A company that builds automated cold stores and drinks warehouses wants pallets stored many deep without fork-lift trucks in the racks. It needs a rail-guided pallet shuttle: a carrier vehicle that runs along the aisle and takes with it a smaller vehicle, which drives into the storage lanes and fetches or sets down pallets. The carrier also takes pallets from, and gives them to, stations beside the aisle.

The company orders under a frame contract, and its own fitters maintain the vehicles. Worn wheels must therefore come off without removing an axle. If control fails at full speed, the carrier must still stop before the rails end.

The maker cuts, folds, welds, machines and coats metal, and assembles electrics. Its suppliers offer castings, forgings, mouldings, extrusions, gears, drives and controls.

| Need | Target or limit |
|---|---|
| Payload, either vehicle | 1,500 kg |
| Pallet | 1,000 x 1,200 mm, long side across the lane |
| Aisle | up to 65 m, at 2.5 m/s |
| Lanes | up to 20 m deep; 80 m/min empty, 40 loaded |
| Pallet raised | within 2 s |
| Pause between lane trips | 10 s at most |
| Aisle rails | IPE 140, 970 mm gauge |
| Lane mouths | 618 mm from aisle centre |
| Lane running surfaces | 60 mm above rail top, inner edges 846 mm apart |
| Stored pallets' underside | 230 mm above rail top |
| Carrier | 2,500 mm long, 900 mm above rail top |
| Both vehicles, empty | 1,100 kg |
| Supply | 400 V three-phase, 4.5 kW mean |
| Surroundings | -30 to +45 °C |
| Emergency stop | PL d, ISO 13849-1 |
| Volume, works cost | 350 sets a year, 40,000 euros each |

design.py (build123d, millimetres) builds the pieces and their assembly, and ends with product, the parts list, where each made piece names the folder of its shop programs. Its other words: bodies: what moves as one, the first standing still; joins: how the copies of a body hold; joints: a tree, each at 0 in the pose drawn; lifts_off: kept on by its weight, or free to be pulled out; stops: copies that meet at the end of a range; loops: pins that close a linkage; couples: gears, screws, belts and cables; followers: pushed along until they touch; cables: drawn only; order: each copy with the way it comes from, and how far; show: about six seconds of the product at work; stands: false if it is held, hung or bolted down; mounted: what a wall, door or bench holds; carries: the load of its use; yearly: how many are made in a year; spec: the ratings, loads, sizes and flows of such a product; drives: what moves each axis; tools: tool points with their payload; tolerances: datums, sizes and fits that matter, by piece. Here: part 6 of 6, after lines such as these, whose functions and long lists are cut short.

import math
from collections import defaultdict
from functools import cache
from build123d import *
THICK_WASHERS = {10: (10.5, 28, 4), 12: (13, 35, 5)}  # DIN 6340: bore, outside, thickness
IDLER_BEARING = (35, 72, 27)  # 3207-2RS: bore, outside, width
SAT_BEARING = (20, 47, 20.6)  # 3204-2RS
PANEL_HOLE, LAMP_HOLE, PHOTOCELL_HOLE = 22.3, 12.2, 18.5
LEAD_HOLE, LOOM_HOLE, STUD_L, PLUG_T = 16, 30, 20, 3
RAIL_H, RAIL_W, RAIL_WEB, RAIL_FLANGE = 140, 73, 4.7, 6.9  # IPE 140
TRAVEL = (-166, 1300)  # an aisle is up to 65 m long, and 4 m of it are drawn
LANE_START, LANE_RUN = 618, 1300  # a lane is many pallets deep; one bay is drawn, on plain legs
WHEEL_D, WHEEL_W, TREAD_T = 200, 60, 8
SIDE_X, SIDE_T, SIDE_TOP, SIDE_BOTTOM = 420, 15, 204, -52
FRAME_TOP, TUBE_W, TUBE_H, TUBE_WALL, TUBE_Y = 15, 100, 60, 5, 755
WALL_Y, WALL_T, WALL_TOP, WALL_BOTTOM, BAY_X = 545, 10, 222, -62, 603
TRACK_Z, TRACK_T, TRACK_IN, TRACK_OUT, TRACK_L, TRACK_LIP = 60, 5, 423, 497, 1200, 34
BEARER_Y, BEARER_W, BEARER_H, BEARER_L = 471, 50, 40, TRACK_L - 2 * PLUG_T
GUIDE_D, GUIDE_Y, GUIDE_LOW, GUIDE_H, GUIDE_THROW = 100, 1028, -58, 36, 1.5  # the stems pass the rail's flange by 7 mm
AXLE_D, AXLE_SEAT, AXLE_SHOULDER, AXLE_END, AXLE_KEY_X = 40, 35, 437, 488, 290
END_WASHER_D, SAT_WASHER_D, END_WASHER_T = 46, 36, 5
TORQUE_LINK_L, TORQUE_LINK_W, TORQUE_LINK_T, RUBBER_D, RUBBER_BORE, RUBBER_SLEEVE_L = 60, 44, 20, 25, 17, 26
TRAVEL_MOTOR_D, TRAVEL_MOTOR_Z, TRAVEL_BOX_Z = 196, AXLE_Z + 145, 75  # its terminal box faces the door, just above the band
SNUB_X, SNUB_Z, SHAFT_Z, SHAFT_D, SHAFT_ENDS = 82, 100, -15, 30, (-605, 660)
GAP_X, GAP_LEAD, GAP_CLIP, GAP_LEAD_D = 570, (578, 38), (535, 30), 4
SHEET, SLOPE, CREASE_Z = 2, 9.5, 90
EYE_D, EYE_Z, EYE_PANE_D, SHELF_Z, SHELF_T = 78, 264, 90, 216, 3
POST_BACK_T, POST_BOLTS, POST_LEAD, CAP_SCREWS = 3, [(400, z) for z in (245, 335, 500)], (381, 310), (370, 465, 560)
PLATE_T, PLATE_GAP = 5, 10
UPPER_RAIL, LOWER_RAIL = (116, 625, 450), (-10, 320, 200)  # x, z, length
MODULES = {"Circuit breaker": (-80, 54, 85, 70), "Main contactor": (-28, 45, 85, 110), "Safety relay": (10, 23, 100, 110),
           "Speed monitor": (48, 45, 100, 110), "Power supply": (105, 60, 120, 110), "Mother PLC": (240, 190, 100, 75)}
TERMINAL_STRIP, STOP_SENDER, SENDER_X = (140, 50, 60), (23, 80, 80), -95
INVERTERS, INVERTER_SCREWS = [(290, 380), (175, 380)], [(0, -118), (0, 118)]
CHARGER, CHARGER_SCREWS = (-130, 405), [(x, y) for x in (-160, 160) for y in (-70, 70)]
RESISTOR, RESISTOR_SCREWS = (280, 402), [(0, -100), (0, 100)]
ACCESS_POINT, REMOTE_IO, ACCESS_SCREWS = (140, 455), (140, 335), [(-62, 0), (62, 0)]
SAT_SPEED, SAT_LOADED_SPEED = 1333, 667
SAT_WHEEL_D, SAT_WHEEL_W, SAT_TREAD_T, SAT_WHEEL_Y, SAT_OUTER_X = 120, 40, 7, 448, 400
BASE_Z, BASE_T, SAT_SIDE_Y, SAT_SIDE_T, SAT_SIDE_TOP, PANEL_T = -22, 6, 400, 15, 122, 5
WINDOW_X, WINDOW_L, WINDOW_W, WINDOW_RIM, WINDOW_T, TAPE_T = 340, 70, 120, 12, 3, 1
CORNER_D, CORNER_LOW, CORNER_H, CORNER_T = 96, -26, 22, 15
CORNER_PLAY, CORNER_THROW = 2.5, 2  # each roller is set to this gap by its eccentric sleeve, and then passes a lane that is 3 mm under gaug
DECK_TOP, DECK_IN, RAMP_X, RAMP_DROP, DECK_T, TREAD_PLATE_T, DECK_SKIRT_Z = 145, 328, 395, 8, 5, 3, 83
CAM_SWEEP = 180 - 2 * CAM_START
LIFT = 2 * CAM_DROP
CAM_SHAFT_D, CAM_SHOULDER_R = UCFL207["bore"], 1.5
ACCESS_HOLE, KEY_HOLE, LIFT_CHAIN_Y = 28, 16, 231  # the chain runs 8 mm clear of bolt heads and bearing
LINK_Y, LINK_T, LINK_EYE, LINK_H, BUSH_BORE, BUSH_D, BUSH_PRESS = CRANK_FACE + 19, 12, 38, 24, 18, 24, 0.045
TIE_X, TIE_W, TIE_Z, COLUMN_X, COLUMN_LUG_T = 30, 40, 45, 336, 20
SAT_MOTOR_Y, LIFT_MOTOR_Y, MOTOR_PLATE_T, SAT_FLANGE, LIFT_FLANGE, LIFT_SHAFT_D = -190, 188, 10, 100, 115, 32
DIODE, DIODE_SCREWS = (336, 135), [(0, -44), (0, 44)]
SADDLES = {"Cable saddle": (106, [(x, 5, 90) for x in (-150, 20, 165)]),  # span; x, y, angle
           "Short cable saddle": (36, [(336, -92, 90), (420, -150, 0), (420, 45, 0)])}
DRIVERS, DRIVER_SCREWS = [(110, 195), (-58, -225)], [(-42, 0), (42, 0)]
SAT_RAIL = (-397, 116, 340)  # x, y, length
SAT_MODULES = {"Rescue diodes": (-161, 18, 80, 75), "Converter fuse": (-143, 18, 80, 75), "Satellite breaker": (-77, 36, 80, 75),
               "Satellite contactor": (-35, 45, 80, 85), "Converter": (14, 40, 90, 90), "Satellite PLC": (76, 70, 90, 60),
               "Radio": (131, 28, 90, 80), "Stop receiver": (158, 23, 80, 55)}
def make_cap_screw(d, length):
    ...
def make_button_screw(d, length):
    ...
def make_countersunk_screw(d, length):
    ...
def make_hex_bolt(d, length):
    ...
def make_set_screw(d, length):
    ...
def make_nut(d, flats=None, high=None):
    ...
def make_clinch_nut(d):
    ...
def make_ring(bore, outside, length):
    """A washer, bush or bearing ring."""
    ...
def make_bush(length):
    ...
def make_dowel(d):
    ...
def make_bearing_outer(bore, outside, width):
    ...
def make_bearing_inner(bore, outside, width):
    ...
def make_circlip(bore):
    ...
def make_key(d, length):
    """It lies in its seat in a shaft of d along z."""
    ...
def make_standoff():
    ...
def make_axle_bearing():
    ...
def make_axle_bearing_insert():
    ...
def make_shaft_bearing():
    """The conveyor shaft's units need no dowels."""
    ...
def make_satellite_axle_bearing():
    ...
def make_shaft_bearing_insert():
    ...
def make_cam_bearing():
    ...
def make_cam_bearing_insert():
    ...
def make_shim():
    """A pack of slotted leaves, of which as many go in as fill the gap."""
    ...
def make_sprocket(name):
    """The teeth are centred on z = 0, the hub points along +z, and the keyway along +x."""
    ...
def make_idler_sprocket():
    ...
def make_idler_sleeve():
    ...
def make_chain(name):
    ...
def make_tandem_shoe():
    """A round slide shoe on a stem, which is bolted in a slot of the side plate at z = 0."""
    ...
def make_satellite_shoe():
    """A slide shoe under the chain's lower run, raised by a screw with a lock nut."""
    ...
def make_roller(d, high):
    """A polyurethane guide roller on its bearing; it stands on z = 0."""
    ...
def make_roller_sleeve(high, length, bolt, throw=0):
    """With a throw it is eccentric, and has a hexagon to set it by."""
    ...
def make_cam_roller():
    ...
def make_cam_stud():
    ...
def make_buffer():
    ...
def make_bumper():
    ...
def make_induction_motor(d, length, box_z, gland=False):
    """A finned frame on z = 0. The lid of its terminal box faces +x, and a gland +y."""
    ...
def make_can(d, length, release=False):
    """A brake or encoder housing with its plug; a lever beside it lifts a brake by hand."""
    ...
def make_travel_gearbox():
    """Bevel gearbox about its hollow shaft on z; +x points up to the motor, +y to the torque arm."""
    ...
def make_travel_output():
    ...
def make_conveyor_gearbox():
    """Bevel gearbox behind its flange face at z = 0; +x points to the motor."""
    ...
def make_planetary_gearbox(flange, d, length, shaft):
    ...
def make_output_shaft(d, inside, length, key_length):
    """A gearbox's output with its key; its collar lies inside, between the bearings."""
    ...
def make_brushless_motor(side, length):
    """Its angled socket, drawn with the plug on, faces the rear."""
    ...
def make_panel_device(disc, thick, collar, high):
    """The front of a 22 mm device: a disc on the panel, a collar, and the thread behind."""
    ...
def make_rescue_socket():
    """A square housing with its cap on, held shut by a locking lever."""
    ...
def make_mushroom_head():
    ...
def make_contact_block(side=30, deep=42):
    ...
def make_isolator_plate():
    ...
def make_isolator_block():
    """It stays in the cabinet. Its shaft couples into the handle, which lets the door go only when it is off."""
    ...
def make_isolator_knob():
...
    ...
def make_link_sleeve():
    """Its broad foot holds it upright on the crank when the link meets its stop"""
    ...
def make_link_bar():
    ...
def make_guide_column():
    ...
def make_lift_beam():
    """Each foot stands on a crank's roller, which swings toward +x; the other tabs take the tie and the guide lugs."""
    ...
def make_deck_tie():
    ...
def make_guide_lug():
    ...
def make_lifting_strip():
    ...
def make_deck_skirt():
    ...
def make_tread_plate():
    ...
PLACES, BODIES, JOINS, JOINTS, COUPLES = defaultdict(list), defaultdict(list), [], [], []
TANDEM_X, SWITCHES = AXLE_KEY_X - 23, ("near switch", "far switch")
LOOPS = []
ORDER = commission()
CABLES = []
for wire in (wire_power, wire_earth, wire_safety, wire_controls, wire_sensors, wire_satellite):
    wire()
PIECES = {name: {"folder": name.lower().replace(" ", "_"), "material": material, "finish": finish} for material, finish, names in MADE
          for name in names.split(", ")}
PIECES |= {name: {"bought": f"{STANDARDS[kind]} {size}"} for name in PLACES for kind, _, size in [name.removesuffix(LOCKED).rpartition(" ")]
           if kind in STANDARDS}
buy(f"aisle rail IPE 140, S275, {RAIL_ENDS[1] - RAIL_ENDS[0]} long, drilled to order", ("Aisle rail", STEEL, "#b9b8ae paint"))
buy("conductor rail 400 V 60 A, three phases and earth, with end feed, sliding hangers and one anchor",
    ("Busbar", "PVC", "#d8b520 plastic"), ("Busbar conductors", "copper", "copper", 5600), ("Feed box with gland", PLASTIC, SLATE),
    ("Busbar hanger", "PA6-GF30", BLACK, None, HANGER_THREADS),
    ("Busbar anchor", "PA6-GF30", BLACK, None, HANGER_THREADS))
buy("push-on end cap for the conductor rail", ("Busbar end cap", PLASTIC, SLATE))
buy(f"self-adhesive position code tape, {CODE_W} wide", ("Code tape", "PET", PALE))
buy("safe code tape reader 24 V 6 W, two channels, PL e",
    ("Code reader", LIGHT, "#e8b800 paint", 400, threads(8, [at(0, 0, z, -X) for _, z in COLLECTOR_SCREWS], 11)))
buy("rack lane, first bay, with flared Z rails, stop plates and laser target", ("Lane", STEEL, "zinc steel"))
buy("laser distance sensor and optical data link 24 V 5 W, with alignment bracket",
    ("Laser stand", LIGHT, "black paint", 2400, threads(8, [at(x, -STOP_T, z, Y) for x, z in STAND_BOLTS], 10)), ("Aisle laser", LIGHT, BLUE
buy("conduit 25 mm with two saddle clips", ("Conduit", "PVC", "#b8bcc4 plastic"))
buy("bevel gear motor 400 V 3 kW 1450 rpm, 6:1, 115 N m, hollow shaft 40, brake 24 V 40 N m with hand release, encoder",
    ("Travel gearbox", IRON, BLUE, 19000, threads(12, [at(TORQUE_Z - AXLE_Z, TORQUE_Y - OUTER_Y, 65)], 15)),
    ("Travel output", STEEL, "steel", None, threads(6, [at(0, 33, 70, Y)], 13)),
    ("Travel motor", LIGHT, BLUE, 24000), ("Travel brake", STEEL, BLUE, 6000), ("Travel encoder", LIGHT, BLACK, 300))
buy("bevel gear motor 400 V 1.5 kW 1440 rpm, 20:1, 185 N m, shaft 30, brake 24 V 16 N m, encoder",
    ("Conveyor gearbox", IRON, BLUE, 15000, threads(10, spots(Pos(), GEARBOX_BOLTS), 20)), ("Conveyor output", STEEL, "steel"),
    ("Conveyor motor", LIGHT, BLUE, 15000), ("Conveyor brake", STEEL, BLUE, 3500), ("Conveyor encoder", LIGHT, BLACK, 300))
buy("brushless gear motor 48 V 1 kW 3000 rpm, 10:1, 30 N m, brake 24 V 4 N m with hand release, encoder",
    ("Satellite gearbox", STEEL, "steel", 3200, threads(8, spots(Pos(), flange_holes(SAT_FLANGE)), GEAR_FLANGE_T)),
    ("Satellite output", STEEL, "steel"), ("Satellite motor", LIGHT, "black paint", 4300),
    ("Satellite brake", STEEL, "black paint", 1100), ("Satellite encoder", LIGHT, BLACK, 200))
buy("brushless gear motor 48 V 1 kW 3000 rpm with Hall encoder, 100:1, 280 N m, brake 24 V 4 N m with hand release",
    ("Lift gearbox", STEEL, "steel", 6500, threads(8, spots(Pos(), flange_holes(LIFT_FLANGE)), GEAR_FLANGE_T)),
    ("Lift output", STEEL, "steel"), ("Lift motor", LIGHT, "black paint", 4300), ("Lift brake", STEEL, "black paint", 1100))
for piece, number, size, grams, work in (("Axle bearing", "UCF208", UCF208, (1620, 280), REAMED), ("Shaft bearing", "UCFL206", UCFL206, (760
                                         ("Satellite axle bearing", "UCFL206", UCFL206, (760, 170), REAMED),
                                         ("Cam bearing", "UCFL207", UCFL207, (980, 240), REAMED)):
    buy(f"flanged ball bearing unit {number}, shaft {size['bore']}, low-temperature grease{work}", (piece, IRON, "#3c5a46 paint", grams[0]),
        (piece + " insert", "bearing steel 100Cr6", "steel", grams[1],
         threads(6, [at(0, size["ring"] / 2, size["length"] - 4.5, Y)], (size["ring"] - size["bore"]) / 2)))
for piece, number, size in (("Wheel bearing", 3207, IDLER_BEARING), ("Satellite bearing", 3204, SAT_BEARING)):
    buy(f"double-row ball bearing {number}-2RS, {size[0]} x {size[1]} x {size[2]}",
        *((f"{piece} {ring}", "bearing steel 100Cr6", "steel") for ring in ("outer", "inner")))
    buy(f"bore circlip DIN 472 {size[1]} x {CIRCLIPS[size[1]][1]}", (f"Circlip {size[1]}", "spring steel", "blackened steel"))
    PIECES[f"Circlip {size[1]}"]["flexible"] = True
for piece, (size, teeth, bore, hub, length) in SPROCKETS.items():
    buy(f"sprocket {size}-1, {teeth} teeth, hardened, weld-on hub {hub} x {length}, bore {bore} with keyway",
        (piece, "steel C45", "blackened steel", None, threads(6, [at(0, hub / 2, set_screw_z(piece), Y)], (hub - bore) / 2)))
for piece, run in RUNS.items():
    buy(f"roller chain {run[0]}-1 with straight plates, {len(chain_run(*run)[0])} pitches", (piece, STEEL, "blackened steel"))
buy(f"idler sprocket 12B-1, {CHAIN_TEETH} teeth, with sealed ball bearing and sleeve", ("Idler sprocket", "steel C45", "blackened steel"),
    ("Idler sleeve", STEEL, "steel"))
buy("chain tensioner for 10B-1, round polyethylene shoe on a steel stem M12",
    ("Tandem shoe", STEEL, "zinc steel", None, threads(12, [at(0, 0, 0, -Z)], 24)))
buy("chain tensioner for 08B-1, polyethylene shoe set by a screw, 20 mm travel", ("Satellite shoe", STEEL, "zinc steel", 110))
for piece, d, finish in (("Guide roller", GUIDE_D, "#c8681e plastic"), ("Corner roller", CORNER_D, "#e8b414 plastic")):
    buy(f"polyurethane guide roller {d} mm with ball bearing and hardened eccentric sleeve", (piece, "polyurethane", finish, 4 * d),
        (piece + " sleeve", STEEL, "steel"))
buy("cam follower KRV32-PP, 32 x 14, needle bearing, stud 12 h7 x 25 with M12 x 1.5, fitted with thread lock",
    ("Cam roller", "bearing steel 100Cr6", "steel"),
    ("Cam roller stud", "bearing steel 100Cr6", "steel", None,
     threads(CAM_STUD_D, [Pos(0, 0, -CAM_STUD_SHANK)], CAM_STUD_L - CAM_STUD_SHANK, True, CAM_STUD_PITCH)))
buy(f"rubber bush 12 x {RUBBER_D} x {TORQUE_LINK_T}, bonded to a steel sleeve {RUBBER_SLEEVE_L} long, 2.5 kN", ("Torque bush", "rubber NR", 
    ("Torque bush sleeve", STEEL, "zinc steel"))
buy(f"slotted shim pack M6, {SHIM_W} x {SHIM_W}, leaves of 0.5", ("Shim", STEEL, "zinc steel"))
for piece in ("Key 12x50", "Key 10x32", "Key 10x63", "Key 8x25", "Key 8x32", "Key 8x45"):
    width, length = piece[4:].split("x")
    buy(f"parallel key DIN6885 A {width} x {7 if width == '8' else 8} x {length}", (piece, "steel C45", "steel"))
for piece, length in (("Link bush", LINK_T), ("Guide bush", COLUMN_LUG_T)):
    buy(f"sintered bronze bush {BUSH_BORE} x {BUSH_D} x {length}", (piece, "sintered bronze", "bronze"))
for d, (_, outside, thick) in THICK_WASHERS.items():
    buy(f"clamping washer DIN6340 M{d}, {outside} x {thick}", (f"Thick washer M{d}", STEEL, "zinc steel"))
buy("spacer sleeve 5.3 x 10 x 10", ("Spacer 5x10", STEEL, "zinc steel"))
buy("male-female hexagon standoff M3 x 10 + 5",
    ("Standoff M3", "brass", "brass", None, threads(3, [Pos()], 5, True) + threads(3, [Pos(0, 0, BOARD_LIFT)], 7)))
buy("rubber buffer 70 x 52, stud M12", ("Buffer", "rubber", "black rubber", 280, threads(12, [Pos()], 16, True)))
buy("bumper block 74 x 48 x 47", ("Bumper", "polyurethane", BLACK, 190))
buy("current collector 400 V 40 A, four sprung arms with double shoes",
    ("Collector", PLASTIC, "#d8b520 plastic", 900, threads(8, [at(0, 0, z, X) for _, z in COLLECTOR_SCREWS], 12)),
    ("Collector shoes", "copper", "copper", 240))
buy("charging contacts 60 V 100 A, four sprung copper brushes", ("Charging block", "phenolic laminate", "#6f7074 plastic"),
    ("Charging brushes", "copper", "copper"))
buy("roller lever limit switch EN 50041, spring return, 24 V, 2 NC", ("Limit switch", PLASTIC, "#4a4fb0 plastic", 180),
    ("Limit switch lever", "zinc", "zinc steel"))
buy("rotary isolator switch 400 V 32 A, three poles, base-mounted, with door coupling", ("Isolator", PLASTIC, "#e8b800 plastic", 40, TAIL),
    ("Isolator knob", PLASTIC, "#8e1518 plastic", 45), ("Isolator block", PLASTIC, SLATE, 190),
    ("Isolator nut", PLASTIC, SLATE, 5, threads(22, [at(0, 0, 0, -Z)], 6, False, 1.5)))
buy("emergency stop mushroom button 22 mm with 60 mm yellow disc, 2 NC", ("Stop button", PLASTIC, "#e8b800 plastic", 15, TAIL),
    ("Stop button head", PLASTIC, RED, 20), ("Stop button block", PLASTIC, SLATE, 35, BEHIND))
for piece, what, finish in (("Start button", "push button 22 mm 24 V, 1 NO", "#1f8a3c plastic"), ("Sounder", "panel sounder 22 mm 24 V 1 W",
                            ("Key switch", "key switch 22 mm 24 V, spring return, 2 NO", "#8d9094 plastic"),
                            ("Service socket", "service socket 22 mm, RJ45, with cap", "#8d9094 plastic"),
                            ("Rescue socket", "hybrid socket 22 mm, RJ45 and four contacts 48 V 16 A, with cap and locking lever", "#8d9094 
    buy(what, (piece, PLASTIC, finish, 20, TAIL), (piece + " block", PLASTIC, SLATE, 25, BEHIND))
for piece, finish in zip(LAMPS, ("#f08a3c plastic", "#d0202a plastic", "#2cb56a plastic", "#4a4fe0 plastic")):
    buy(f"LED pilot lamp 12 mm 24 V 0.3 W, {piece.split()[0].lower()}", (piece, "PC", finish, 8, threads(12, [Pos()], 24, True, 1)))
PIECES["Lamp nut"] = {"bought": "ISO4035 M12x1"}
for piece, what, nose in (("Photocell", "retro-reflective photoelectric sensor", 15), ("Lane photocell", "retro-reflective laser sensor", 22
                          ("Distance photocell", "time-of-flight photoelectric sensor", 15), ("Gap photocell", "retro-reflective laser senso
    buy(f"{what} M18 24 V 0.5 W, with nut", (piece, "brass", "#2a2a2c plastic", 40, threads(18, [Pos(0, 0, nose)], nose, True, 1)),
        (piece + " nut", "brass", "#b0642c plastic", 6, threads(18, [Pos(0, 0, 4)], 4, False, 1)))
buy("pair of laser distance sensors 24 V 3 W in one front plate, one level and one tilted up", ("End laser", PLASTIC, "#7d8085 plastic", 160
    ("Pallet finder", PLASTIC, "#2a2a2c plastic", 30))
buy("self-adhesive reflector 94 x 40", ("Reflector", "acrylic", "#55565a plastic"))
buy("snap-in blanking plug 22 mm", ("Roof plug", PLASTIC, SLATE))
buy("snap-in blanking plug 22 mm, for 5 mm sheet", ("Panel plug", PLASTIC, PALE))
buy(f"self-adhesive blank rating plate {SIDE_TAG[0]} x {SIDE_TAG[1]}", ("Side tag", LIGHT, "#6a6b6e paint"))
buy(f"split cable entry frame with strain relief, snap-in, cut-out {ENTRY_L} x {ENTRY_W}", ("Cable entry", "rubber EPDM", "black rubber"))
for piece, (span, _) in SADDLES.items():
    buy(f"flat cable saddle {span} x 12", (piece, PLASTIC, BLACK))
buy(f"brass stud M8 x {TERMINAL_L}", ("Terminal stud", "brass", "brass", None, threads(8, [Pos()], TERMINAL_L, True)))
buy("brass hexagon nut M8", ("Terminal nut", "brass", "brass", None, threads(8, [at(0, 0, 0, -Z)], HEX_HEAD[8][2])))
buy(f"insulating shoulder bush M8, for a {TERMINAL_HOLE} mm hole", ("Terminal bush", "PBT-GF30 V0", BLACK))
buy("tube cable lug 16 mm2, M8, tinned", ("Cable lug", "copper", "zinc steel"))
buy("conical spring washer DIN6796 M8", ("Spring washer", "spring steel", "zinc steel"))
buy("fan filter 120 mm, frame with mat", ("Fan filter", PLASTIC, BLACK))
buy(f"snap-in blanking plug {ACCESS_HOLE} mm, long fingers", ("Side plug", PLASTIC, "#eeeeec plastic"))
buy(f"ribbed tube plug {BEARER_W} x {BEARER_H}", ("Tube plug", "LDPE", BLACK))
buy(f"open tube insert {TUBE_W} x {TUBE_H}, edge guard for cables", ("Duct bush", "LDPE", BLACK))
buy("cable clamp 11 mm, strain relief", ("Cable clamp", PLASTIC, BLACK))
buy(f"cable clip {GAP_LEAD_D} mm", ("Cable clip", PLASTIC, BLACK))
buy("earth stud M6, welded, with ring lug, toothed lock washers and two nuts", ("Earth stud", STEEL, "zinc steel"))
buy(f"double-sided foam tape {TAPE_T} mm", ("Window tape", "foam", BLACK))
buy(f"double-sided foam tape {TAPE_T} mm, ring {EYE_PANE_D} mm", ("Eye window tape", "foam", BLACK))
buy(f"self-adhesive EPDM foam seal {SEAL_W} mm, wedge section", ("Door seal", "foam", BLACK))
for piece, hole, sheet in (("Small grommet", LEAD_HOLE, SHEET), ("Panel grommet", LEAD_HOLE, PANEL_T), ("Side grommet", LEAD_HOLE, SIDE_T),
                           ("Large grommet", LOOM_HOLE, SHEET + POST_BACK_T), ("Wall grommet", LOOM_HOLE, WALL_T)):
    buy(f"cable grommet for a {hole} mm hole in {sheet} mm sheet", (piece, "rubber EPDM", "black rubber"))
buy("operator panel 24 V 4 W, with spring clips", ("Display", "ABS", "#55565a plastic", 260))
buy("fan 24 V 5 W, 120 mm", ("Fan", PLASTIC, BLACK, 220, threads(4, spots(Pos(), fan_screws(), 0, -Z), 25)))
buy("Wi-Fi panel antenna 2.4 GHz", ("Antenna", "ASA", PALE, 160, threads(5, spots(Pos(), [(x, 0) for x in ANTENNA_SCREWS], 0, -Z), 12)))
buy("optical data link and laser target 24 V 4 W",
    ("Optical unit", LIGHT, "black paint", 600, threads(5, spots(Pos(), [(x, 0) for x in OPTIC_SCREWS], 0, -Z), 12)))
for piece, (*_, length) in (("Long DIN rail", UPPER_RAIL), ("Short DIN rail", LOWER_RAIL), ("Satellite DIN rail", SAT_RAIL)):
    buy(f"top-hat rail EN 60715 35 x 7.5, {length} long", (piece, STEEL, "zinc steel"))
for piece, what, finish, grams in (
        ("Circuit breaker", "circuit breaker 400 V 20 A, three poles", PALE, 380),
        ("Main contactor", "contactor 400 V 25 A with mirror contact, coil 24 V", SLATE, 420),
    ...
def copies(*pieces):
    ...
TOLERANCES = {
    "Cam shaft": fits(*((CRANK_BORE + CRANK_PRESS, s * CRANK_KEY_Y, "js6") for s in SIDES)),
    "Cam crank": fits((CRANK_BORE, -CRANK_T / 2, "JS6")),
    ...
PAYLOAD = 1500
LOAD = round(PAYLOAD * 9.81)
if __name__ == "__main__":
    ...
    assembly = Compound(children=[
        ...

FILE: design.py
        *[place * make_tension_lug() for place in PLACES["Tension lug"]],  # Tension lug
        *[place * make_collector_plate() for place in PLACES["Collector plate"]],  # Collector plate
        *[place * make_torque_lug() for place in PLACES["Torque lug"]],  # Torque lug
        *[place * make_torque_link() for place in PLACES["Torque link"]],  # Torque link
        *[place * make_ring(RUBBER_BORE, RUBBER_D + 0.5, TORQUE_LINK_T) for place in PLACES["Torque bush"]],  # Torque bush
        *[place * make_ring(12.2, RUBBER_BORE, RUBBER_SLEEVE_L) for place in PLACES["Torque bush sleeve"]],  # Torque bush sleeve
        *[place * make_hex_bolt(12, 40) for place in PLACES["Hex bolt M12x40, thread lock"]],  # Hex bolt M12x40, thread lock
        *[place * make_tube_plug(BEARER_W, BEARER_H) for place in PLACES["Tube plug"]],  # Tube plug
        *[place * make_tube_plug(TUBE_W, TUBE_H, True) for place in PLACES["Duct bush"]],  # Duct bush
        *[place * make_grommet(LEAD_HOLE, SIDE_T) for place in PLACES["Side grommet"]],  # Side grommet
        *[place * make_grommet(LOOM_HOLE, WALL_T) for place in PLACES["Wall grommet"]],  # Wall grommet
        *[place * make_drive_axle() for place in PLACES["Drive axle"]],  # Drive axle
        *[place * make_key(AXLE_D, 50) for place in PLACES["Key 12x50"]],  # Key 12x50
        *[place * make_sprocket("Axle sprocket") for place in PLACES["Axle sprocket"]],  # Axle sprocket
        *[place * make_set_screw(6, 10) for place in PLACES["Set screw M6x10, thread lock"]],  # Set screw M6x10, thread lock
        *[place * make_travel_gearbox() for place in PLACES["Travel gearbox"]],  # Travel gearbox
        *[place * make_travel_output() for place in PLACES["Travel output"]],  # Travel output
        *[place * make_induction_motor(TRAVEL_MOTOR_D, 250, TRAVEL_BOX_Z, True) for place in PLACES["Travel motor"]],  # Travel motor
        *[place * make_can(160, 70, True) for place in PLACES["Travel brake"]],  # Travel brake
        *[place * make_can(58, 45) for place in PLACES["Travel encoder"]],  # Travel encoder
        *[place * make_axle_bearing() for place in PLACES["Axle bearing"]],  # Axle bearing
        *[place * make_axle_bearing_insert() for place in PLACES["Axle bearing insert"]],  # Axle bearing insert
        *[place * make_set_screw(6, 6) for place in PLACES["Set screw M6x6, thread lock"]],  # Set screw M6x6, thread lock
        *[place * make_hex_bolt(14, 30) for place in PLACES["Hex bolt M14x30, thread lock"]],  # Hex bolt M14x30, thread lock
        *[place * make_hex_bolt(14, 45) for place in PLACES["Hex bolt M14x45, thread lock"]],  # Hex bolt M14x45, thread lock
        *[place * make_cap_screw(14, 50) for place in PLACES["Cap screw M14x50, thread lock"]],  # Cap screw M14x50, thread lock
        *[place * make_nut(14) for place in PLACES["Nut M14"]],  # Nut M14
        *[place * make_dowel(8) for place in PLACES["Dowel 8x24"]],  # Dowel 8x24
        *[place * make_dowel(6) for place in PLACES["Dowel 6x24"]],  # Dowel 6x24
        *[place * make_key(AXLE_SEAT, 32) for place in PLACES["Key 10x32"]],  # Key 10x32
        *[place * make_wheel_hub() for place in PLACES["Wheel hub"]],  # Wheel hub
        *[place * make_end_washer(END_WASHER_D, 12) for place in PLACES["End washer"]],  # End washer
        *[place * make_hex_bolt(12, 25) for place in PLACES["Hex bolt M12x25, thread lock"]],  # Hex bolt M12x25, thread lock
        *[place * make_drive_wheel() for place in PLACES["Drive wheel"]],  # Drive wheel
        *[place * make_tread(WHEEL_D, WHEEL_W, TREAD_T) for place in PLACES["Drive tread"]],  # Drive tread
        *[place * make_cap_screw(10, 25) for place in PLACES["Cap screw M10x25, thread lock"]],  # Cap screw M10x25, thread lock
        *[place * make_chain("Tandem chain") for place in PLACES["Tandem chain"]],  # Tandem chain
        *[place * make_tandem_shoe() for place in PLACES["Tandem shoe"]],  # Tandem shoe
        *[place * make_hex_bolt(12, 35) for place in PLACES["Hex bolt M12x35, thread lock"]],  # Hex bolt M12x35, thread lock
        *[place * make_stub_axle() for place in PLACES["Stub axle"]],  # Stub axle
        *[place * make_ring(*THICK_WASHERS[12]) for place in PLACES["Thick washer M12"]],  # Thick washer M12
        *[place * make_idler_wheel() for place in PLACES["Idler wheel"]],  # Idler wheel
        *[place * make_tread(WHEEL_D, WHEEL_W, TREAD_T) for place in PLACES["Idler tread"]],  # Idler tread
        *[place * make_bearing_outer(*IDLER_BEARING) for place in PLACES["Wheel bearing outer"]],  # Wheel bearing outer
        *[place * make_bearing_inner(*IDLER_BEARING) for place in PLACES["Wheel bearing inner"]],  # Wheel bearing inner
        *[place * make_circlip(72) for place in PLACES["Circlip 72"]],  # Circlip 72
        *[place * make_roller_sleeve(GUIDE_H, FRAME_TOP - GUIDE_LOW, 12, GUIDE_THROW) for place in PLACES["Guide roller sleeve"]],  # Guide roller sleeve
        *[place * make_roller(GUIDE_D, GUIDE_H) for place in PLACES["Guide roller"]],  # Guide roller
        *[place * make_hex_bolt(12, 90) for place in PLACES["Hex bolt M12x90, thread lock"]],  # Hex bolt M12x90, thread lock
        *[place * make_collector() for place in PLACES["Collector"]],  # Collector
        *[place * make_collector_shoes() for place in PLACES["Collector shoes"]],  # Collector shoes
        *[place * make_code_reader() for place in PLACES["Code reader"]],  # Code reader
        *[place * make_hex_bolt(8, 16) for place in PLACES["Hex bolt M8x16, thread lock"]],  # Hex bolt M8x16, thread lock
        *[place * make_cable_clamp(11) for place in PLACES["Cable clamp"]],  # Cable clamp
        *[place * make_cable_clamp(GAP_LEAD_D) for place in PLACES["Cable clip"]],  # Cable clip
        *[place * make_feed_tray() for place in PLACES["Feed tray"]],  # Feed tray
        *[place * make_button_screw(5, 10) for place in PLACES["Button screw M5x10, thread lock"]],  # Button screw M5x10, thread lock
        *[place * make_limit_switch() for place in PLACES["Limit switch"]],  # Limit switch
        *[place * make_switch_lever() for place in PLACES["Limit switch lever"]],  # Limit switch lever
        *[place * make_cap_screw(5, 40) for place in PLACES["Cap screw M5x40, thread lock"]],  # Cap screw M5x40, thread lock
        *[place * make_photocell() for place in PLACES["Photocell"]],  # Photocell
        *[place * make_nut(18, 24, 4) for place in PLACES["Photocell nut"]],  # Photocell nut
        *[place * make_photocell() for place in PLACES["Distance photocell"]],  # Distance photocell
        *[place * make_nut(18, 24, 4) for place in PLACES["Distance photocell nut"]],  # Distance photocell nut
        *[place * make_photocell(22) for place in PLACES["Lane photocell"]],  # Lane photocell
        *[place * make_nut(18, 24, 4) for place in PLACES["Lane photocell nut"]],  # Lane photocell nut
        *[place * make_photocell() for place in PLACES["Gap photocell"]],  # Gap photocell
        *[place * make_nut(18, 24, 4) for place in PLACES["Gap photocell nut"]],  # Gap photocell nut
        *[place * make_floor_plate() for place in PLACES["Floor plate"]],  # Floor plate
        *[place * make_countersunk_screw(5, 10) for place in PLACES["Countersunk screw M5x10, thread lock"]],  # Countersunk screw M5x10, thread lock
        *[place * make_charging_block() for place in PLACES["Charging block"]],  # Charging block
        *[place * make_charging_brushes() for place in PLACES["Charging brushes"]],  # Charging brushes
        *[place * make_track() for place in PLACES["Track"]],  # Track
        *[place * make_conveyor_shaft() for place in PLACES["Conveyor shaft"]],  # Conveyor shaft
        *[place * make_key(SHAFT_D, 25) for place in PLACES["Key 8x25"]],  # Key 8x25
        *[place * make_sprocket("Conveyor sprocket") for place in PLACES["Conveyor sprocket"]],  # Conveyor sprocket
        *[place * make_shaft_bearing() for place in PLACES["Shaft bearing"]],  # Shaft bearing
        *[place * make_shaft_bearing_insert() for place in PLACES["Shaft bearing insert"]],  # Shaft bearing insert
        *[place * make_key(SHAFT_D, 45) for place in PLACES["Key 8x45"]],  # Key 8x45
        *[place * make_sprocket("Conveyor drive sprocket") for place in PLACES["Conveyor drive sprocket"]],  # Conveyor drive sprocket
        *[place * make_conveyor_gearbox() for place in PLACES["Conveyor gearbox"]],  # Conveyor gearbox
        *[place * make_output_shaft(SHAFT_D, 100, 83, 45) for place in PLACES["Conveyor output"]],  # Conveyor output
        *[place * make_induction_motor(176, 230, 105) for place in PLACES["Conveyor motor"]],  # Conveyor motor
        *[place * make_can(140, 60) for place in PLACES["Conveyor brake"]],  # Conveyor brake
        *[place * make_can(58, 45) for place in PLACES["Conveyor encoder"]],  # Conveyor encoder
        *[place * make_ring(10.5, 20, 2) for place in PLACES["Washer M10"]],  # Washer M10
        *[place * make_hex_bolt(10, 30) for place in PLACES["Hex bolt M10x30, thread lock"]],  # Hex bolt M10x30, thread lock
        *[place * make_chain("Conveyor drive chain") for place in PLACES["Conveyor drive chain"]],  # Conveyor drive chain
        *[place * make_idler_sprocket() for place in PLACES["Idler sprocket"]],  # Idler sprocket
        *[place * make_idler_sleeve() for place in PLACES["Idler sleeve"]],  # Idler sleeve
        *[place * make_chain_bar() for place in PLACES["Chain bar"]],  # Chain bar
        *[place * make_chain_beam() for place in PLACES["Chain beam"]],  # Chain beam
        *[place * make_button_screw(10, 55) for place in PLACES["Button screw M10x55, thread lock"]],  # Button screw M10x55, thread lock
        *[place * make_wear_strip() for place in PLACES["Wear strip"]],  # Wear strip
        *[place * make_countersunk_screw(4, 16) for place in PLACES["Countersunk screw M4x16, thread lock"]],  # Countersunk screw M4x16, thread lock
        *[place * make_chain("Conveyor chain") for place in PLACES["Conveyor chain"]],  # Conveyor chain
        *[place * make_tension_block() for place in PLACES["Tension block"]],  # Tension block
        *[place * make_button_screw(10, 70) for place in PLACES["Button screw M10x70, thread lock"]],  # Button screw M10x70, thread lock
        *[place * make_nut(8) for place in PLACES["Nut M8"]],  # Nut M8
        *[place * make_hex_bolt(8, 50) for place in PLACES["Hex bolt M8x50"]],  # Hex bolt M8x50
        *[place * make_skirt() for place in PLACES["Skirt"]],  # Skirt
        *[place * make_shim() for place in PLACES["Shim"]],  # Shim
        *[place * make_button_screw(6, 16) for place in PLACES["Button screw M6x16, thread lock"]],  # Button screw M6x16, thread lock
        *[place * make_right_fender() for place in PLACES["Right fender"]],  # Right fender
        *[place * make_left_fender() for place in PLACES["Left fender"]],  # Left fender
        *[place * make_buffer() for place in PLACES["Buffer"]],  # Buffer
        *[place * make_deck_cover() for place in PLACES["Deck cover"]],  # Deck cover
        *[place * make_deck_strip() for place in PLACES["Deck strip"]],  # Deck strip
        *[place * make_button_screw(6, 30) for place in PLACES["Button screw M6x30, thread lock"]],  # Button screw M6x30, thread lock
        *[place * make_front_backplate() for place in PLACES["Front backplate"]],  # Front backplate
        *[place * make_din_rail(UPPER_RAIL[2]) for place in PLACES["Long DIN rail"]],  # Long DIN rail
        *[place * make_button_screw(5, 8) for place in PLACES["Button screw M5x8, thread lock"]],  # Button screw M5x8, thread lock
        *[place * make_din_module(*MODULES["Mother PLC"][1:]) for place in PLACES["Mother PLC"]],  # Mother PLC
        *[place * make_din_module(*MODULES["Power supply"][1:]) for place in PLACES["Power supply"]],  # Power supply
        *[place * make_din_module(*MODULES["Safety relay"][1:]) for place in PLACES["Safety relay"]],  # Safety relay
        *[place * make_din_module(*MODULES["Speed monitor"][1:]) for place in PLACES["Speed monitor"]],  # Speed monitor
        *[place * make_din_module(*MODULES["Main contactor"][1:]) for place in PLACES["Main contactor"]],  # Main contactor
        *[place * make_din_module(*MODULES["Circuit breaker"][1:]) for place in PLACES["Circuit breaker"]],  # Circuit breaker
        *[place * make_din_rail(LOWER_RAIL[2]) for place in PLACES["Short DIN rail"]],  # Short DIN rail
        *[place * make_din_module(*TERMINAL_STRIP) for place in PLACES["Terminal strip"]],  # Terminal strip
        *[place * make_din_module(*STOP_SENDER) for place in PLACES["Stop sender"]],  # Stop sender
        *[place * make_unit(90, 220, 160, INVERTER_SCREWS) for place in PLACES["Travel inverter"]],  # Travel inverter
        *[place * make_unit(90, 220, 160, INVERTER_SCREWS) for place in PLACES["Conveyor inverter"]],  # Conveyor inverter
        *[place * make_standoff() for place in PLACES["Standoff M3"]],  # Standoff M3
        *[place * make_brake_board() for place in PLACES["Brake board"]],  # Brake board
        *[place * make_button_screw(3, 6) for place in PLACES["Button screw M3x6"]],  # Button screw M3x6
        *[place * make_front_cabinet() for place in PLACES["Front cabinet"]],  # Front cabinet
        *[place * make_clinch_nut(5) for place in PLACES["Clinch nut M5"]],  # Clinch nut M5
        *[place * make_front_band() for place in PLACES["Front band"]],  # Front band
        *[place * make_partition() for place in PLACES["Partition"]],  # Partition
        *[place * make_drip_tray() for place in PLACES["Drip tray"]],  # Drip tray
        *[place * make_door_seal() for place in PLACES["Door seal"]],  # Door seal
        *[place * make_floor_ledge() for place in PLACES["Floor ledge"]],  # Floor ledge
        *[place * make_isolator_bracket() for place in PLACES["Isolator bracket"]],  # Isolator bracket
        *[place * make_front_floor() for place in PLACES["Front floor"]],  # Front floor
        *[place * make_rear_floor() for place in PLACES["Rear floor"]],  # Rear floor
        *[place * make_cable_entry() for place in PLACES["Cable entry"]],  # Cable entry
        *[place * make_button_screw(5, 25) for place in PLACES["Button screw M5x25, thread lock"]],  # Button screw M5x25, thread lock
        *[place * make_ring(5.3, 10, PLATE_GAP) for place in PLACES["Spacer 5x10"]],  # Spacer 5x10
        *[place * make_nut(5) for place in PLACES["Nut M5"]],  # Nut M5
        *[place * make_fan() for place in PLACES["Fan"]],  # Fan
        *[place * make_fan_filter() for place in PLACES["Fan filter"]],  # Fan filter
        *[place * make_button_screw(4, 20) for place in PLACES["Button screw M4x20"]],  # Button screw M4x20
        *[place * make_optic_shelf() for place in PLACES["Optic shelf"]],  # Optic shelf
        *[place * make_ring(EYE_D + 1, EYE_PANE_D, TAPE_T) for place in PLACES["Eye window tape"]],  # Eye window tape
        *[place * make_eye_window() for place in PLACES["Eye window"]],  # Eye window
        *[place * make_optical_unit() for place in PLACES["Optical unit"]],  # Optical unit
        *[place * make_post_cover() for place in PLACES["Post cover"]],  # Post cover
        *[place * make_clinch_nut(6) for place in PLACES["Clinch nut M6"]],  # Clinch nut M6
        *[place * make_left_post() for place in PLACES["Left post"]],  # Left post
        *[place * make_post_cap() for place in PLACES["Post cap"]],  # Post cap
        *[place * make_right_post() for place in PLACES["Right post"]],  # Right post
        *[place * make_grommet(LOOM_HOLE, SHEET + POST_BACK_T) for place in PLACES["Large grommet"]],  # Large grommet
        *[place * make_panel_device(46, 22, 42, 30) for place in PLACES["Sounder"]],  # Sounder
        *[place * make_contact_block() for place in PLACES["Sounder block"]],  # Sounder block
        *[place * make_panel_device(30, 2, 26, 14) for place in PLACES["Key switch"]],  # Key switch
        *[place * make_contact_block() for place in PLACES["Key switch block"]],  # Key switch block
        *[place * make_panel_device(32, 3, 26, 24) for place in PLACES["Service socket"]],  # Service socket
        *[place * make_contact_block() for place in PLACES["Service socket block"]],  # Service socket block
        *[place * make_display() for place in PLACES["Display"]],  # Display
        *[place * make_blanking_plug(PANEL_HOLE, SHEET, 30, 4) for place in PLACES["Roof plug"]],  # Roof plug
        *[place * make_rear_backplate() for place in PLACES["Rear backplate"]],  # Rear backplate
        *[place * make_unit(300, 120, 90, CHARGER_SCREWS) for place in PLACES["Charger"]],  # Charger
        *[place * make_unit(60, 180, 40, RESISTOR_SCREWS) for place in PLACES["Braking resistor"]],  # Braking resistor
        *[place * make_unit(100, 80, 40, ACCESS_SCREWS) for place in PLACES["Access point"]],  # Access point
        *[place * make_unit(100, 80, 40, ACCESS_SCREWS) for place in PLACES["Remote inputs"]],  # Remote inputs
        *[place * make_rear_cabinet() for place in PLACES["Rear cabinet"]],  # Rear cabinet
        *[place * make_rear_band() for place in PLACES["Rear band"]],  # Rear band
        *[place * make_sensor_duct() for place in PLACES["Sensor duct"]],  # Sensor duct
        *[place * make_rear_post_cover() for place in PLACES["Rear post cover"]],  # Rear post cover
        *[place * make_right_rear_post() for place in PLACES["Right rear post"]],  # Right rear post
        *[place * make_grommet(LEAD_HOLE, SHEET) for place in PLACES["Small grommet"]],  # Small grommet
        *[place * make_right_guard() for place in PLACES["Right guard"]],  # Right guard
        *[place * make_reflector() for place in PLACES["Reflector"]],  # Reflector
        *[place * make_antenna() for place in PLACES["Antenna"]],  # Antenna
        *[place * make_button_screw(5, 12) for place in PLACES["Button screw M5x12"]],  # Button screw M5x12
        *[place * make_left_rear_post() for place in PLACES["Left rear post"]],  # Left rear post
        *[place * make_left_guard() for place in PLACES["Left guard"]],  # Left guard
        *[place * make_front_door() for place in PLACES["Front door"]],  # Front door
        *[place * make_isolator_plate() for place in PLACES["Isolator"]],  # Isolator
        *[place * make_isolator_knob() for place in PLACES["Isolator knob"]],  # Isolator knob
        *[place * make_isolator_block() for place in PLACES["Isolator block"]],  # Isolator block
        *[place * make_nut(22, 30, 6) for place in PLACES["Isolator nut"]],  # Isolator nut
        *[place * make_panel_device(60, 1.5, 30, 11) for place in PLACES["Stop button"]],  # Stop button
        *[place * make_mushroom_head() for place in PLACES["Stop button head"]],  # Stop button head
        *[place * make_contact_block() for place in PLACES["Stop button block"]],  # Stop button block
        *[place * make_lamp() for place in PLACES["Amber lamp"]],  # Amber lamp
        *[place * make_lamp() for place in PLACES["Red lamp"]],  # Red lamp
        *[place * make_lamp() for place in PLACES["Green lamp"]],  # Green lamp
        *[place * make_lamp() for place in PLACES["Blue lamp"]],  # Blue lamp
        *[place * make_nut(12, 18, 6) for place in PLACES["Lamp nut"]],  # Lamp nut
        *[place * make_rear_door() for place in PLACES["Rear door"]],  # Rear door
        *[place * make_end_stop() for place in PLACES["End stop"]],  # End stop
        *[place * make_stop_gusset() for place in PLACES["Stop gusset"]],  # Stop gusset
        *[place * make_hex_bolt(10, 25) for place in PLACES["Hex bolt M10x25, thread lock"]],  # Hex bolt M10x25, thread lock
        *[place * make_nut(10) for place in PLACES["Nut M10"]],  # Nut M10
        *[place * make_trip_cam() for place in PLACES["Trip cam"]],  # Trip cam
        *[place * make_countersunk_screw(5, 12) for place in PLACES["Countersunk screw M5x12, thread lock"]],  # Countersunk screw M5x12, thread lock
        *[place * make_laser_stand() for place in PLACES["Laser stand"]],  # Laser stand
        *[place * make_aisle_laser() for place in PLACES["Aisle laser"]],  # Aisle laser
        *[place * make_conduit() for place in PLACES["Conduit"]],  # Conduit
        *[place * make_lane() for place in PLACES["Lane"]],  # Lane
        *[place * make_base_plate() for place in PLACES["Base plate"]],  # Base plate
        *[place * make_satellite_side() for place in PLACES["Satellite side"]],  # Satellite side
        *[place * make_rib() for place in PLACES["Rib"]],  # Rib
        *[place * make_motor_plate(SAT_FLANGE) for place in PLACES["Travel motor plate"]],  # Travel motor plate
        *[place * make_motor_plate(LIFT_FLANGE) for place in PLACES["Lift motor plate"]],  # Lift motor plate
        *[place * make_corner_block() for place in PLACES["Corner block"]],  # Corner block
        *[place * make_control_panel() for place in PLACES["Control panel"]],  # Control panel
        *[place * make_button_screw(10, 20) for place in PLACES["Button screw M10x20"]],  # Button screw M10x20
        *[place * make_hex_bolt(8, 35) for place in PLACES["Hex bolt M8x35"]],  # Hex bolt M8x35
        *[place * make_plain_panel() for place in PLACES["Plain panel"]],  # Plain panel
        *[place * make_end_laser() for place in PLACES["End laser"]],  # End laser
        *[place * make_pallet_finder() for place in PLACES["Pallet finder"]],  # Pallet finder
        *[place * make_blanking_plug(PANEL_HOLE, PANEL_T, 26, 2) for place in PLACES["Panel plug"]],  # Panel plug
        *[place * make_side_tag() for place in PLACES["Side tag"]],  # Side tag
        *[place * make_bumper() for place in PLACES["Bumper"]],  # Bumper
        *[place * make_cap_screw(8, 25) for place in PLACES["Cap screw M8x25, thread lock"]],  # Cap screw M8x25, thread lock
        *[place * make_panel_device(30, 2, 26, 12) for place in PLACES["Start button"]],  # Start button
        *[place * make_contact_block() for place in PLACES["Start button block"]],  # Start button block
        *[place * make_rescue_socket() for place in PLACES["Rescue socket"]],  # Rescue socket
        *[place * make_contact_block() for place in PLACES["Rescue socket block"]],  # Rescue socket block
        *[place * make_grommet(LEAD_HOLE, PANEL_T) for place in PLACES["Panel grommet"]],  # Panel grommet
        *[place * make_cam_shaft() for place in PLACES["Cam shaft"]],  # Cam shaft
        *[place * make_cam_bearing() for place in PLACES["Cam bearing"]],  # Cam bearing
        *[place * make_cam_bearing_insert() for place in PLACES["Cam bearing insert"]],  # Cam bearing insert
        *[place * make_key(CAM_SHAFT_D, 63) for place in PLACES["Key 10x63"]],  # Key 10x63
        *[place * make_sprocket("Cam shaft sprocket") for place in PLACES["Cam shaft sprocket"]],  # Cam shaft sprocket
        *[place * make_key(CRANK_BORE, 32) for place in PLACES["Key 8x32"]],  # Key 8x32
        *[place * make_cam_crank() for place in PLACES["Cam crank"]],  # Cam crank
        *[place * make_cam_roller() for place in PLACES["Cam roller"]],  # Cam roller
        *[place * make_cam_stud() for place in PLACES["Cam roller stud"]],  # Cam roller stud
        *[place * make_link_bar() for place in PLACES["Link bar"]],  # Link bar
        *[place * make_bush(LINK_T) for place in PLACES["Link bush"]],  # Link bush
        *[place * make_link_stop() for place in PLACES["Link stop"]],  # Link stop
        *[place * make_link_sleeve() for place in PLACES["Link sleeve"]],  # Link sleeve
        *[place * make_ring(13, 24, 2.5) for place in PLACES["Washer M12"]],  # Washer M12
        *[place * make_hex_bolt(12, 50) for place in PLACES["Hex bolt M12x50, thread lock"]],  # Hex bolt M12x50, thread lock
        *[place * make_blanking_plug(ACCESS_HOLE, SAT_SIDE_T, 32, 2) for place in PLACES["Side plug"]],  # Side plug
        *[place * make_planetary_gearbox(LIFT_FLANGE, 105, 130, LIFT_SHAFT_D) for place in PLACES["Lift gearbox"]],  # Lift gearbox
        *[place * make_output_shaft(LIFT_SHAFT_D, 60, 84, 50) for place in PLACES["Lift output"]],  # Lift output
        *[place * make_brushless_motor(86, 150) for place in PLACES["Lift motor"]],  # Lift motor
        *[place * make_can(84, 45, True) for place in PLACES["Lift brake"]],  # Lift brake
        *[place * make_sprocket("Lift motor sprocket") for place in PLACES["Lift motor sprocket"]],  # Lift motor sprocket
        *[place * make_hex_bolt(8, 25) for place in PLACES["Hex bolt M8x25, thread lock"]],  # Hex bolt M8x25, thread lock
        *[place * make_ring(8.4, 16, 1.6) for place in PLACES["Washer M8"]],  # Washer M8
        *[place * make_chain("Lift chain") for place in PLACES["Lift chain"]],  # Lift chain
        *[place * make_satellite_axle() for place in PLACES["Satellite axle"]],  # Satellite axle
        *[place * make_satellite_axle_bearing() for place in PLACES["Satellite axle bearing"]],  # Satellite axle bearing
        *[place * make_shaft_bearing_insert() for place in PLACES["Satellite axle bearing insert"]],  # Satellite axle bearing insert
        *[place * make_sprocket("Satellite tandem sprocket") for place in PLACES["Satellite tandem sprocket"]],  # Satellite tandem sprocket
        *[place * make_sprocket("Satellite drive sprocket") for place in PLACES["Satellite drive sprocket"]],  # Satellite drive sprocket
        *[place * make_satellite_drive_wheel() for place in PLACES["Satellite drive wheel"]],  # Satellite drive wheel
        *[place * make_tread(SAT_WHEEL_D, SAT_WHEEL_W, SAT_TREAD_T) for place in PLACES["Satellite drive tread"]],  # Satellite drive tread
        *[place * make_end_washer(SAT_WASHER_D, 10) for place in PLACES["Satellite end washer"]],  # Satellite end washer
        *[place * make_hex_bolt(10, 20) for place in PLACES["Hex bolt M10x20, thread lock"]],  # Hex bolt M10x20, thread lock
        *[place * make_planetary_gearbox(SAT_FLANGE, 90, 90, 22) for place in PLACES["Satellite gearbox"]],  # Satellite gearbox
        *[place * make_output_shaft(22, 60, 60, 25) for place in PLACES["Satellite output"]],  # Satellite output
        *[place * make_brushless_motor(86, 150) for place in PLACES["Satellite motor"]],  # Satellite motor
        *[place * make_can(84, 45, True) for place in PLACES["Satellite brake"]],  # Satellite brake
        *[place * make_can(58, 35) for place in PLACES["Satellite encoder"]],  # Satellite encoder
        *[place * make_sprocket("Satellite motor sprocket") for place in PLACES["Satellite motor sprocket"]],  # Satellite motor sprocket
        *[place * make_chain("Satellite drive chain") for place in PLACES["Satellite drive chain"]],  # Satellite drive chain
        *[place * make_chain("Satellite tandem chain") for place in PLACES["Satellite tandem chain"]],  # Satellite tandem chain
        *[place * make_satellite_shoe() for place in PLACES["Satellite shoe"]],  # Satellite shoe
        *[place * make_satellite_stub() for place in PLACES["Satellite stub"]],  # Satellite stub
        *[place * make_ring(*THICK_WASHERS[10]) for place in PLACES["Thick washer M10"]],  # Thick washer M10
        *[place * make_satellite_idler_wheel() for place in PLACES["Satellite idler wheel"]],  # Satellite idler wheel
        *[place * make_tread(SAT_WHEEL_D, SAT_WHEEL_W, SAT_TREAD_T) for place in PLACES["Satellite idler tread"]],  # Satellite idler tread
        *[place * make_bearing_outer(*SAT_BEARING) for place in PLACES["Satellite bearing outer"]],  # Satellite bearing outer
        *[place * make_bearing_inner(*SAT_BEARING) for place in PLACES["Satellite bearing inner"]],  # Satellite bearing inner
        *[place * make_circlip(47) for place in PLACES["Circlip 47"]],  # Circlip 47
        *[place * make_roller_sleeve(CORNER_H, -CORNER_LOW, 10, CORNER_THROW) for place in PLACES["Corner roller sleeve"]],  # Corner roller sleeve
        *[place * make_roller(CORNER_D, CORNER_H) for place in PLACES["Corner roller"]],  # Corner roller
        *[place * make_hex_bolt(10, 40) for place in PLACES["Hex bolt M10x40, thread lock"]],  # Hex bolt M10x40, thread lock
        *[place * make_contact_pad() for place in PLACES["Contact pad"]],  # Contact pad

        *[place * make_contact_plate() for place in PLACES["Contact plate"]],  # Contact plate
        *[place * make_terminal_stud() for place in PLACES["Terminal stud"]],  # Terminal stud
        *[place * make_terminal_bush() for place in PLACES["Terminal bush"]],  # Terminal bush
        *[place * make_nut(8) for place in PLACES["Terminal nut"]],  # Terminal nut
        *[place * make_cable_lug() for place in PLACES["Cable lug"]],  # Cable lug
        *[place * make_ring(8.4, 18, 2) for place in PLACES["Spring washer"]],  # Spring washer
        *[place * make_unit(60, 70, 45, DIODE_SCREWS) for place in PLACES["Charging diode"]],  # Charging diode
        *[place * make_saddle(SADDLES["Cable saddle"][0]) for place in PLACES["Cable saddle"]],  # Cable saddle
        *[place * make_saddle(SADDLES["Short cable saddle"][0]) for place in PLACES["Short cable saddle"]],  # Short cable saddle
        *[place * make_din_module(*SAT_MODULES["Satellite breaker"][1:]) for place in PLACES["Satellite breaker"]],  # Satellite breaker
        *[place * make_din_rail(SAT_RAIL[2]) for place in PLACES["Satellite DIN rail"]],  # Satellite DIN rail
        *[place * make_din_module(*SAT_MODULES["Radio"][1:]) for place in PLACES["Radio"]],  # Radio
        *[place * make_din_module(*SAT_MODULES["Satellite PLC"][1:]) for place in PLACES["Satellite PLC"]],  # Satellite PLC
        *[place * make_din_module(*SAT_MODULES["Converter"][1:]) for place in PLACES["Converter"]],  # Converter
        *[place * make_din_module(*SAT_MODULES["Satellite contactor"][1:]) for place in PLACES["Satellite contactor"]],  # Satellite contactor
        *[place * make_din_module(*SAT_MODULES["Converter fuse"][1:]) for place in PLACES["Converter fuse"]],  # Converter fuse
        *[place * make_din_module(*SAT_MODULES["Rescue diodes"][1:]) for place in PLACES["Rescue diodes"]],  # Rescue diodes
        *[place * make_din_module(*SAT_MODULES["Stop receiver"][1:]) for place in PLACES["Stop receiver"]],  # Stop receiver
        *[place * make_capacitor() for place in PLACES["Supercapacitor"]],  # Supercapacitor
        *[place * make_lift_switch() for place in PLACES["Lift switch"]],  # Lift switch
        *[place * make_unit(66, 100, 60, DRIVER_SCREWS) for place in PLACES["Motor driver"]],  # Motor driver
        *[place * make_pallet_sensor() for place in PLACES["Pallet sensor"]],  # Pallet sensor
        *[place * make_deck_tie() for place in PLACES["Deck tie"]],  # Deck tie
        *[place * make_lift_beam() for place in PLACES["Lift beam"]],  # Lift beam
        *[place * make_guide_lug() for place in PLACES["Guide lug"]],  # Guide lug
        *[place * make_lifting_strip() for place in PLACES["Lifting strip"]],  # Lifting strip
        *[place * make_deck_skirt() for place in PLACES["Deck skirt"]],  # Deck skirt
        *[place * make_bush(COLUMN_LUG_T) for place in PLACES["Guide bush"]],  # Guide bush
        *[place * make_tread_plate() for place in PLACES["Tread plate"]],  # Tread plate
        *[place * make_countersunk_screw(4, 8) for place in PLACES["Countersunk screw M4x8, thread lock"]],  # Countersunk screw M4x8, thread lock
        *[place * make_guide_column() for place in PLACES["Guide column"]],  # Guide column
        *[place * make_hex_bolt(10, 100) for place in PLACES["Hex bolt M10x100, thread lock"]],  # Hex bolt M10x100, thread lock
        *[place * make_satellite_cover() for place in PLACES["Satellite cover"]],  # Satellite cover
        *[place * make_lid_bearer() for place in PLACES["Lid bearer"]],  # Lid bearer
        *[place * make_window_tape() for place in PLACES["Window tape"]],  # Window tape
        *[place * make_window() for place in PLACES["Window"]],  # Window
    ])

product = {
    "name": "Rail-guided warehouse pallet shuttle with satellite",
    "yearly": 350,
    "pieces": PIECES,
    "bodies": dict(BODIES),
    "joins": JOINS,
    "joints": [
        # Both vehicles rest on their tracks by weight. The mother's guide rollers would catch under the rail's flange after 15 mm
        {"name": "travel", "type": "slide", "on": "aisle", "moves": "mother", "at": [0, 0, RAIL_H], "axis": [0, 1, 0], "range": list(TRAVEL),
         "lifts_off": True},
        {"name": "satellite travel", "type": "slide", "on": "mother", "moves": "satellite", "at": [0, 0, RAIL_H + TRACK_Z], "axis": [1, 0, 0],
         "range": [-LANE_RUN, LANE_RUN], "lifts_off": True},
        {"name": "deck", "type": "slide", "on": "satellite", "moves": "deck", "at": [0, 0, RAIL_H + TRACK_Z + TIE_Z], "axis": [0, 0, 1],
         "range": [0, round(LIFT, 2)]},
        *JOINTS,
    ],
    "stops": [
        {"joint": "travel", "at": TRAVEL[0], "between": ["Buffer-1", "End stop-1"]},
        {"joint": "travel", "at": TRAVEL[1], "between": ["Buffer-3", "End stop-2"]},
        {"joint": "satellite travel", "at": LANE_RUN, "between": ["Bumper-1", "Lane-1"]},
        {"joint": "satellite travel", "at": -LANE_RUN, "between": ["Bumper-3", "Lane-2"]},
    ],
    "loops": LOOPS,
    "couples": COUPLES,
    "followers": [
        {"joint": "deck", "between": ["Lift beam-1", "Cam roller-1"], "toward": -1},  # it stands on all four rollers
        *({"joint": name, "between": [f"Limit switch lever-{k}", f"Trip cam-{k}"], "toward": -1} for k, name in enumerate(SWITCHES, 1)),
    ],
    "drives": [
        {"joint": "travel", "by": ["Travel gearbox-1", "Travel output-1"], "rated": 1150, "peak": 2300, "speed": 2500, "brake": True},
        {"joint": "conveyor", "by": ["Conveyor gearbox-1", "Conveyor output-1"], "rated": 185, "peak": 330, "speed": 432, "brake": True},
        {"joint": "satellite travel", "by": ["Satellite gearbox-1", "Satellite output-1"], "rated": 690, "peak": 1380, "speed": SAT_SPEED,
         "loaded_speed": SAT_LOADED_SPEED, "brake": True},
        {"joint": "lift", "by": ["Lift gearbox-1", "Lift output-1"], "rated": 420, "peak": 800, "speed": 120, "brake": True},
    ],
    "tools": [{"on": "Tread plate-1", "at": [0, 0, RAIL_H + TRACK_Z + DECK_TOP], "payload_kg": PAYLOAD}],
    # One pallet stands on the deck or on the chains, never on both; the chains pass its weight to the wear strips
    "carries": [{"on": copies("Tread plate"), "newtons": LOAD}, {"on": copies("Wear strip"), "newtons": LOAD}],
    "stands": False,
    "mounted": copies("Aisle rail", "Lane"),
    "spec": {"grams": 1155000, "volts": 400, "watts": 4500, "celsius": [-30, 45]},
    # Mother's rails: 400 V 3~ 20 A from the busbar, through collector, isolator and breaker, in 2.5 mm2 throughout; 24 V 10 A from the
    #   power supply; 48 V 70 A from the charger to the brushes. Earth goes from the collector to the terminal strip, and on to a stud on
    #   the chassis, each cabinet and each door. The doors carry nothing above 24 V.
    # Travel and conveyor motor: an inverter each, behind the main contactor (orange cables); the braking resistor is the travel
    #   inverter's. Their encoders go to the inverters (violet), their brakes to the brake board (grey), which the PLC switches.
    # Stop button and speed monitor (red cables): each opens the safety relay. That takes the torque away twice over, by the safe torque
    #   off of both inverters and by the main contactor, whose mirror contact must be shut before it resets; it drops the brake board's
    #   24 V, and opens the stop sender's inputs. With one brake on the axle, the stop as a whole is laid out for PL d.
    # Code reader, both limit switches and key switch: the speed monitor. While the key is held it passes over a tripped limit switch,
    #   for 0.1 m/s away from that end only.
    # Lamps, sounder, socket, front fan, optical unit: terminal strip, and one loom to the PLC.
    # Display and access point: the PLC. The two antennas: the access point.
    # Satellite's rails: 48 V 60 A from the supercapacitor (red, blue) through its breaker, which is also the main switch, and the fused
    #   contactor to a driver for each motor; 24 V 5 A from the converter, whose 0.75 mm2 lead starts at an 8 A fuse that is fed in full
    #   section. The contact plates charge it through the blocking diode and the breaker, so they are dead away from the charger.
    # Its travel encoder goes to the driver, both brakes to the second brake board, the antenna to the radio. Sensors, the stop button at
    #   each end and the sockets' data go to its PLC, whose safety outputs work both drivers' safe torque off and the loaded speed limit.
    # Stop receiver (red cables): the contactor's coil and the brake board's 24 V pass its contacts, in series with the PLC's safety output.
    #   They stay shut only while the stop sender's enable comes in by access point and radio, so the mother's stop button, or a lost
    #   link, stops the satellite's travel and lift as well.
    # Rescue sockets, one at each end: a service lead feeds 48 V 6 A through the rescue diodes to the converter, and through its fuse to
    #   the capacitor. In four minutes a flat satellite can set its pallet down and drive home, jogged over the same lead. Their other
    #   two contacts work the breaker's shunt trip, which switches it off from outside. It has no battery.
    "cables": CABLES,
    "tolerances": TOLERANCES,
    "order": ORDER,
    "show": [
        {"move": {"conveyor": 720, "travel": 1100}, "seconds": 1.5}, {"move": {"travel": 0}, "seconds": 1.2},
        {"move": {"lift": CAM_SWEEP}, "seconds": 0.8}, {"move": {"satellite travel": 1200}, "seconds": 1.3},
        {"move": {"lift": 0}, "seconds": 0.8}, {"move": {"satellite travel": 0}, "seconds": 1},
    ],
}
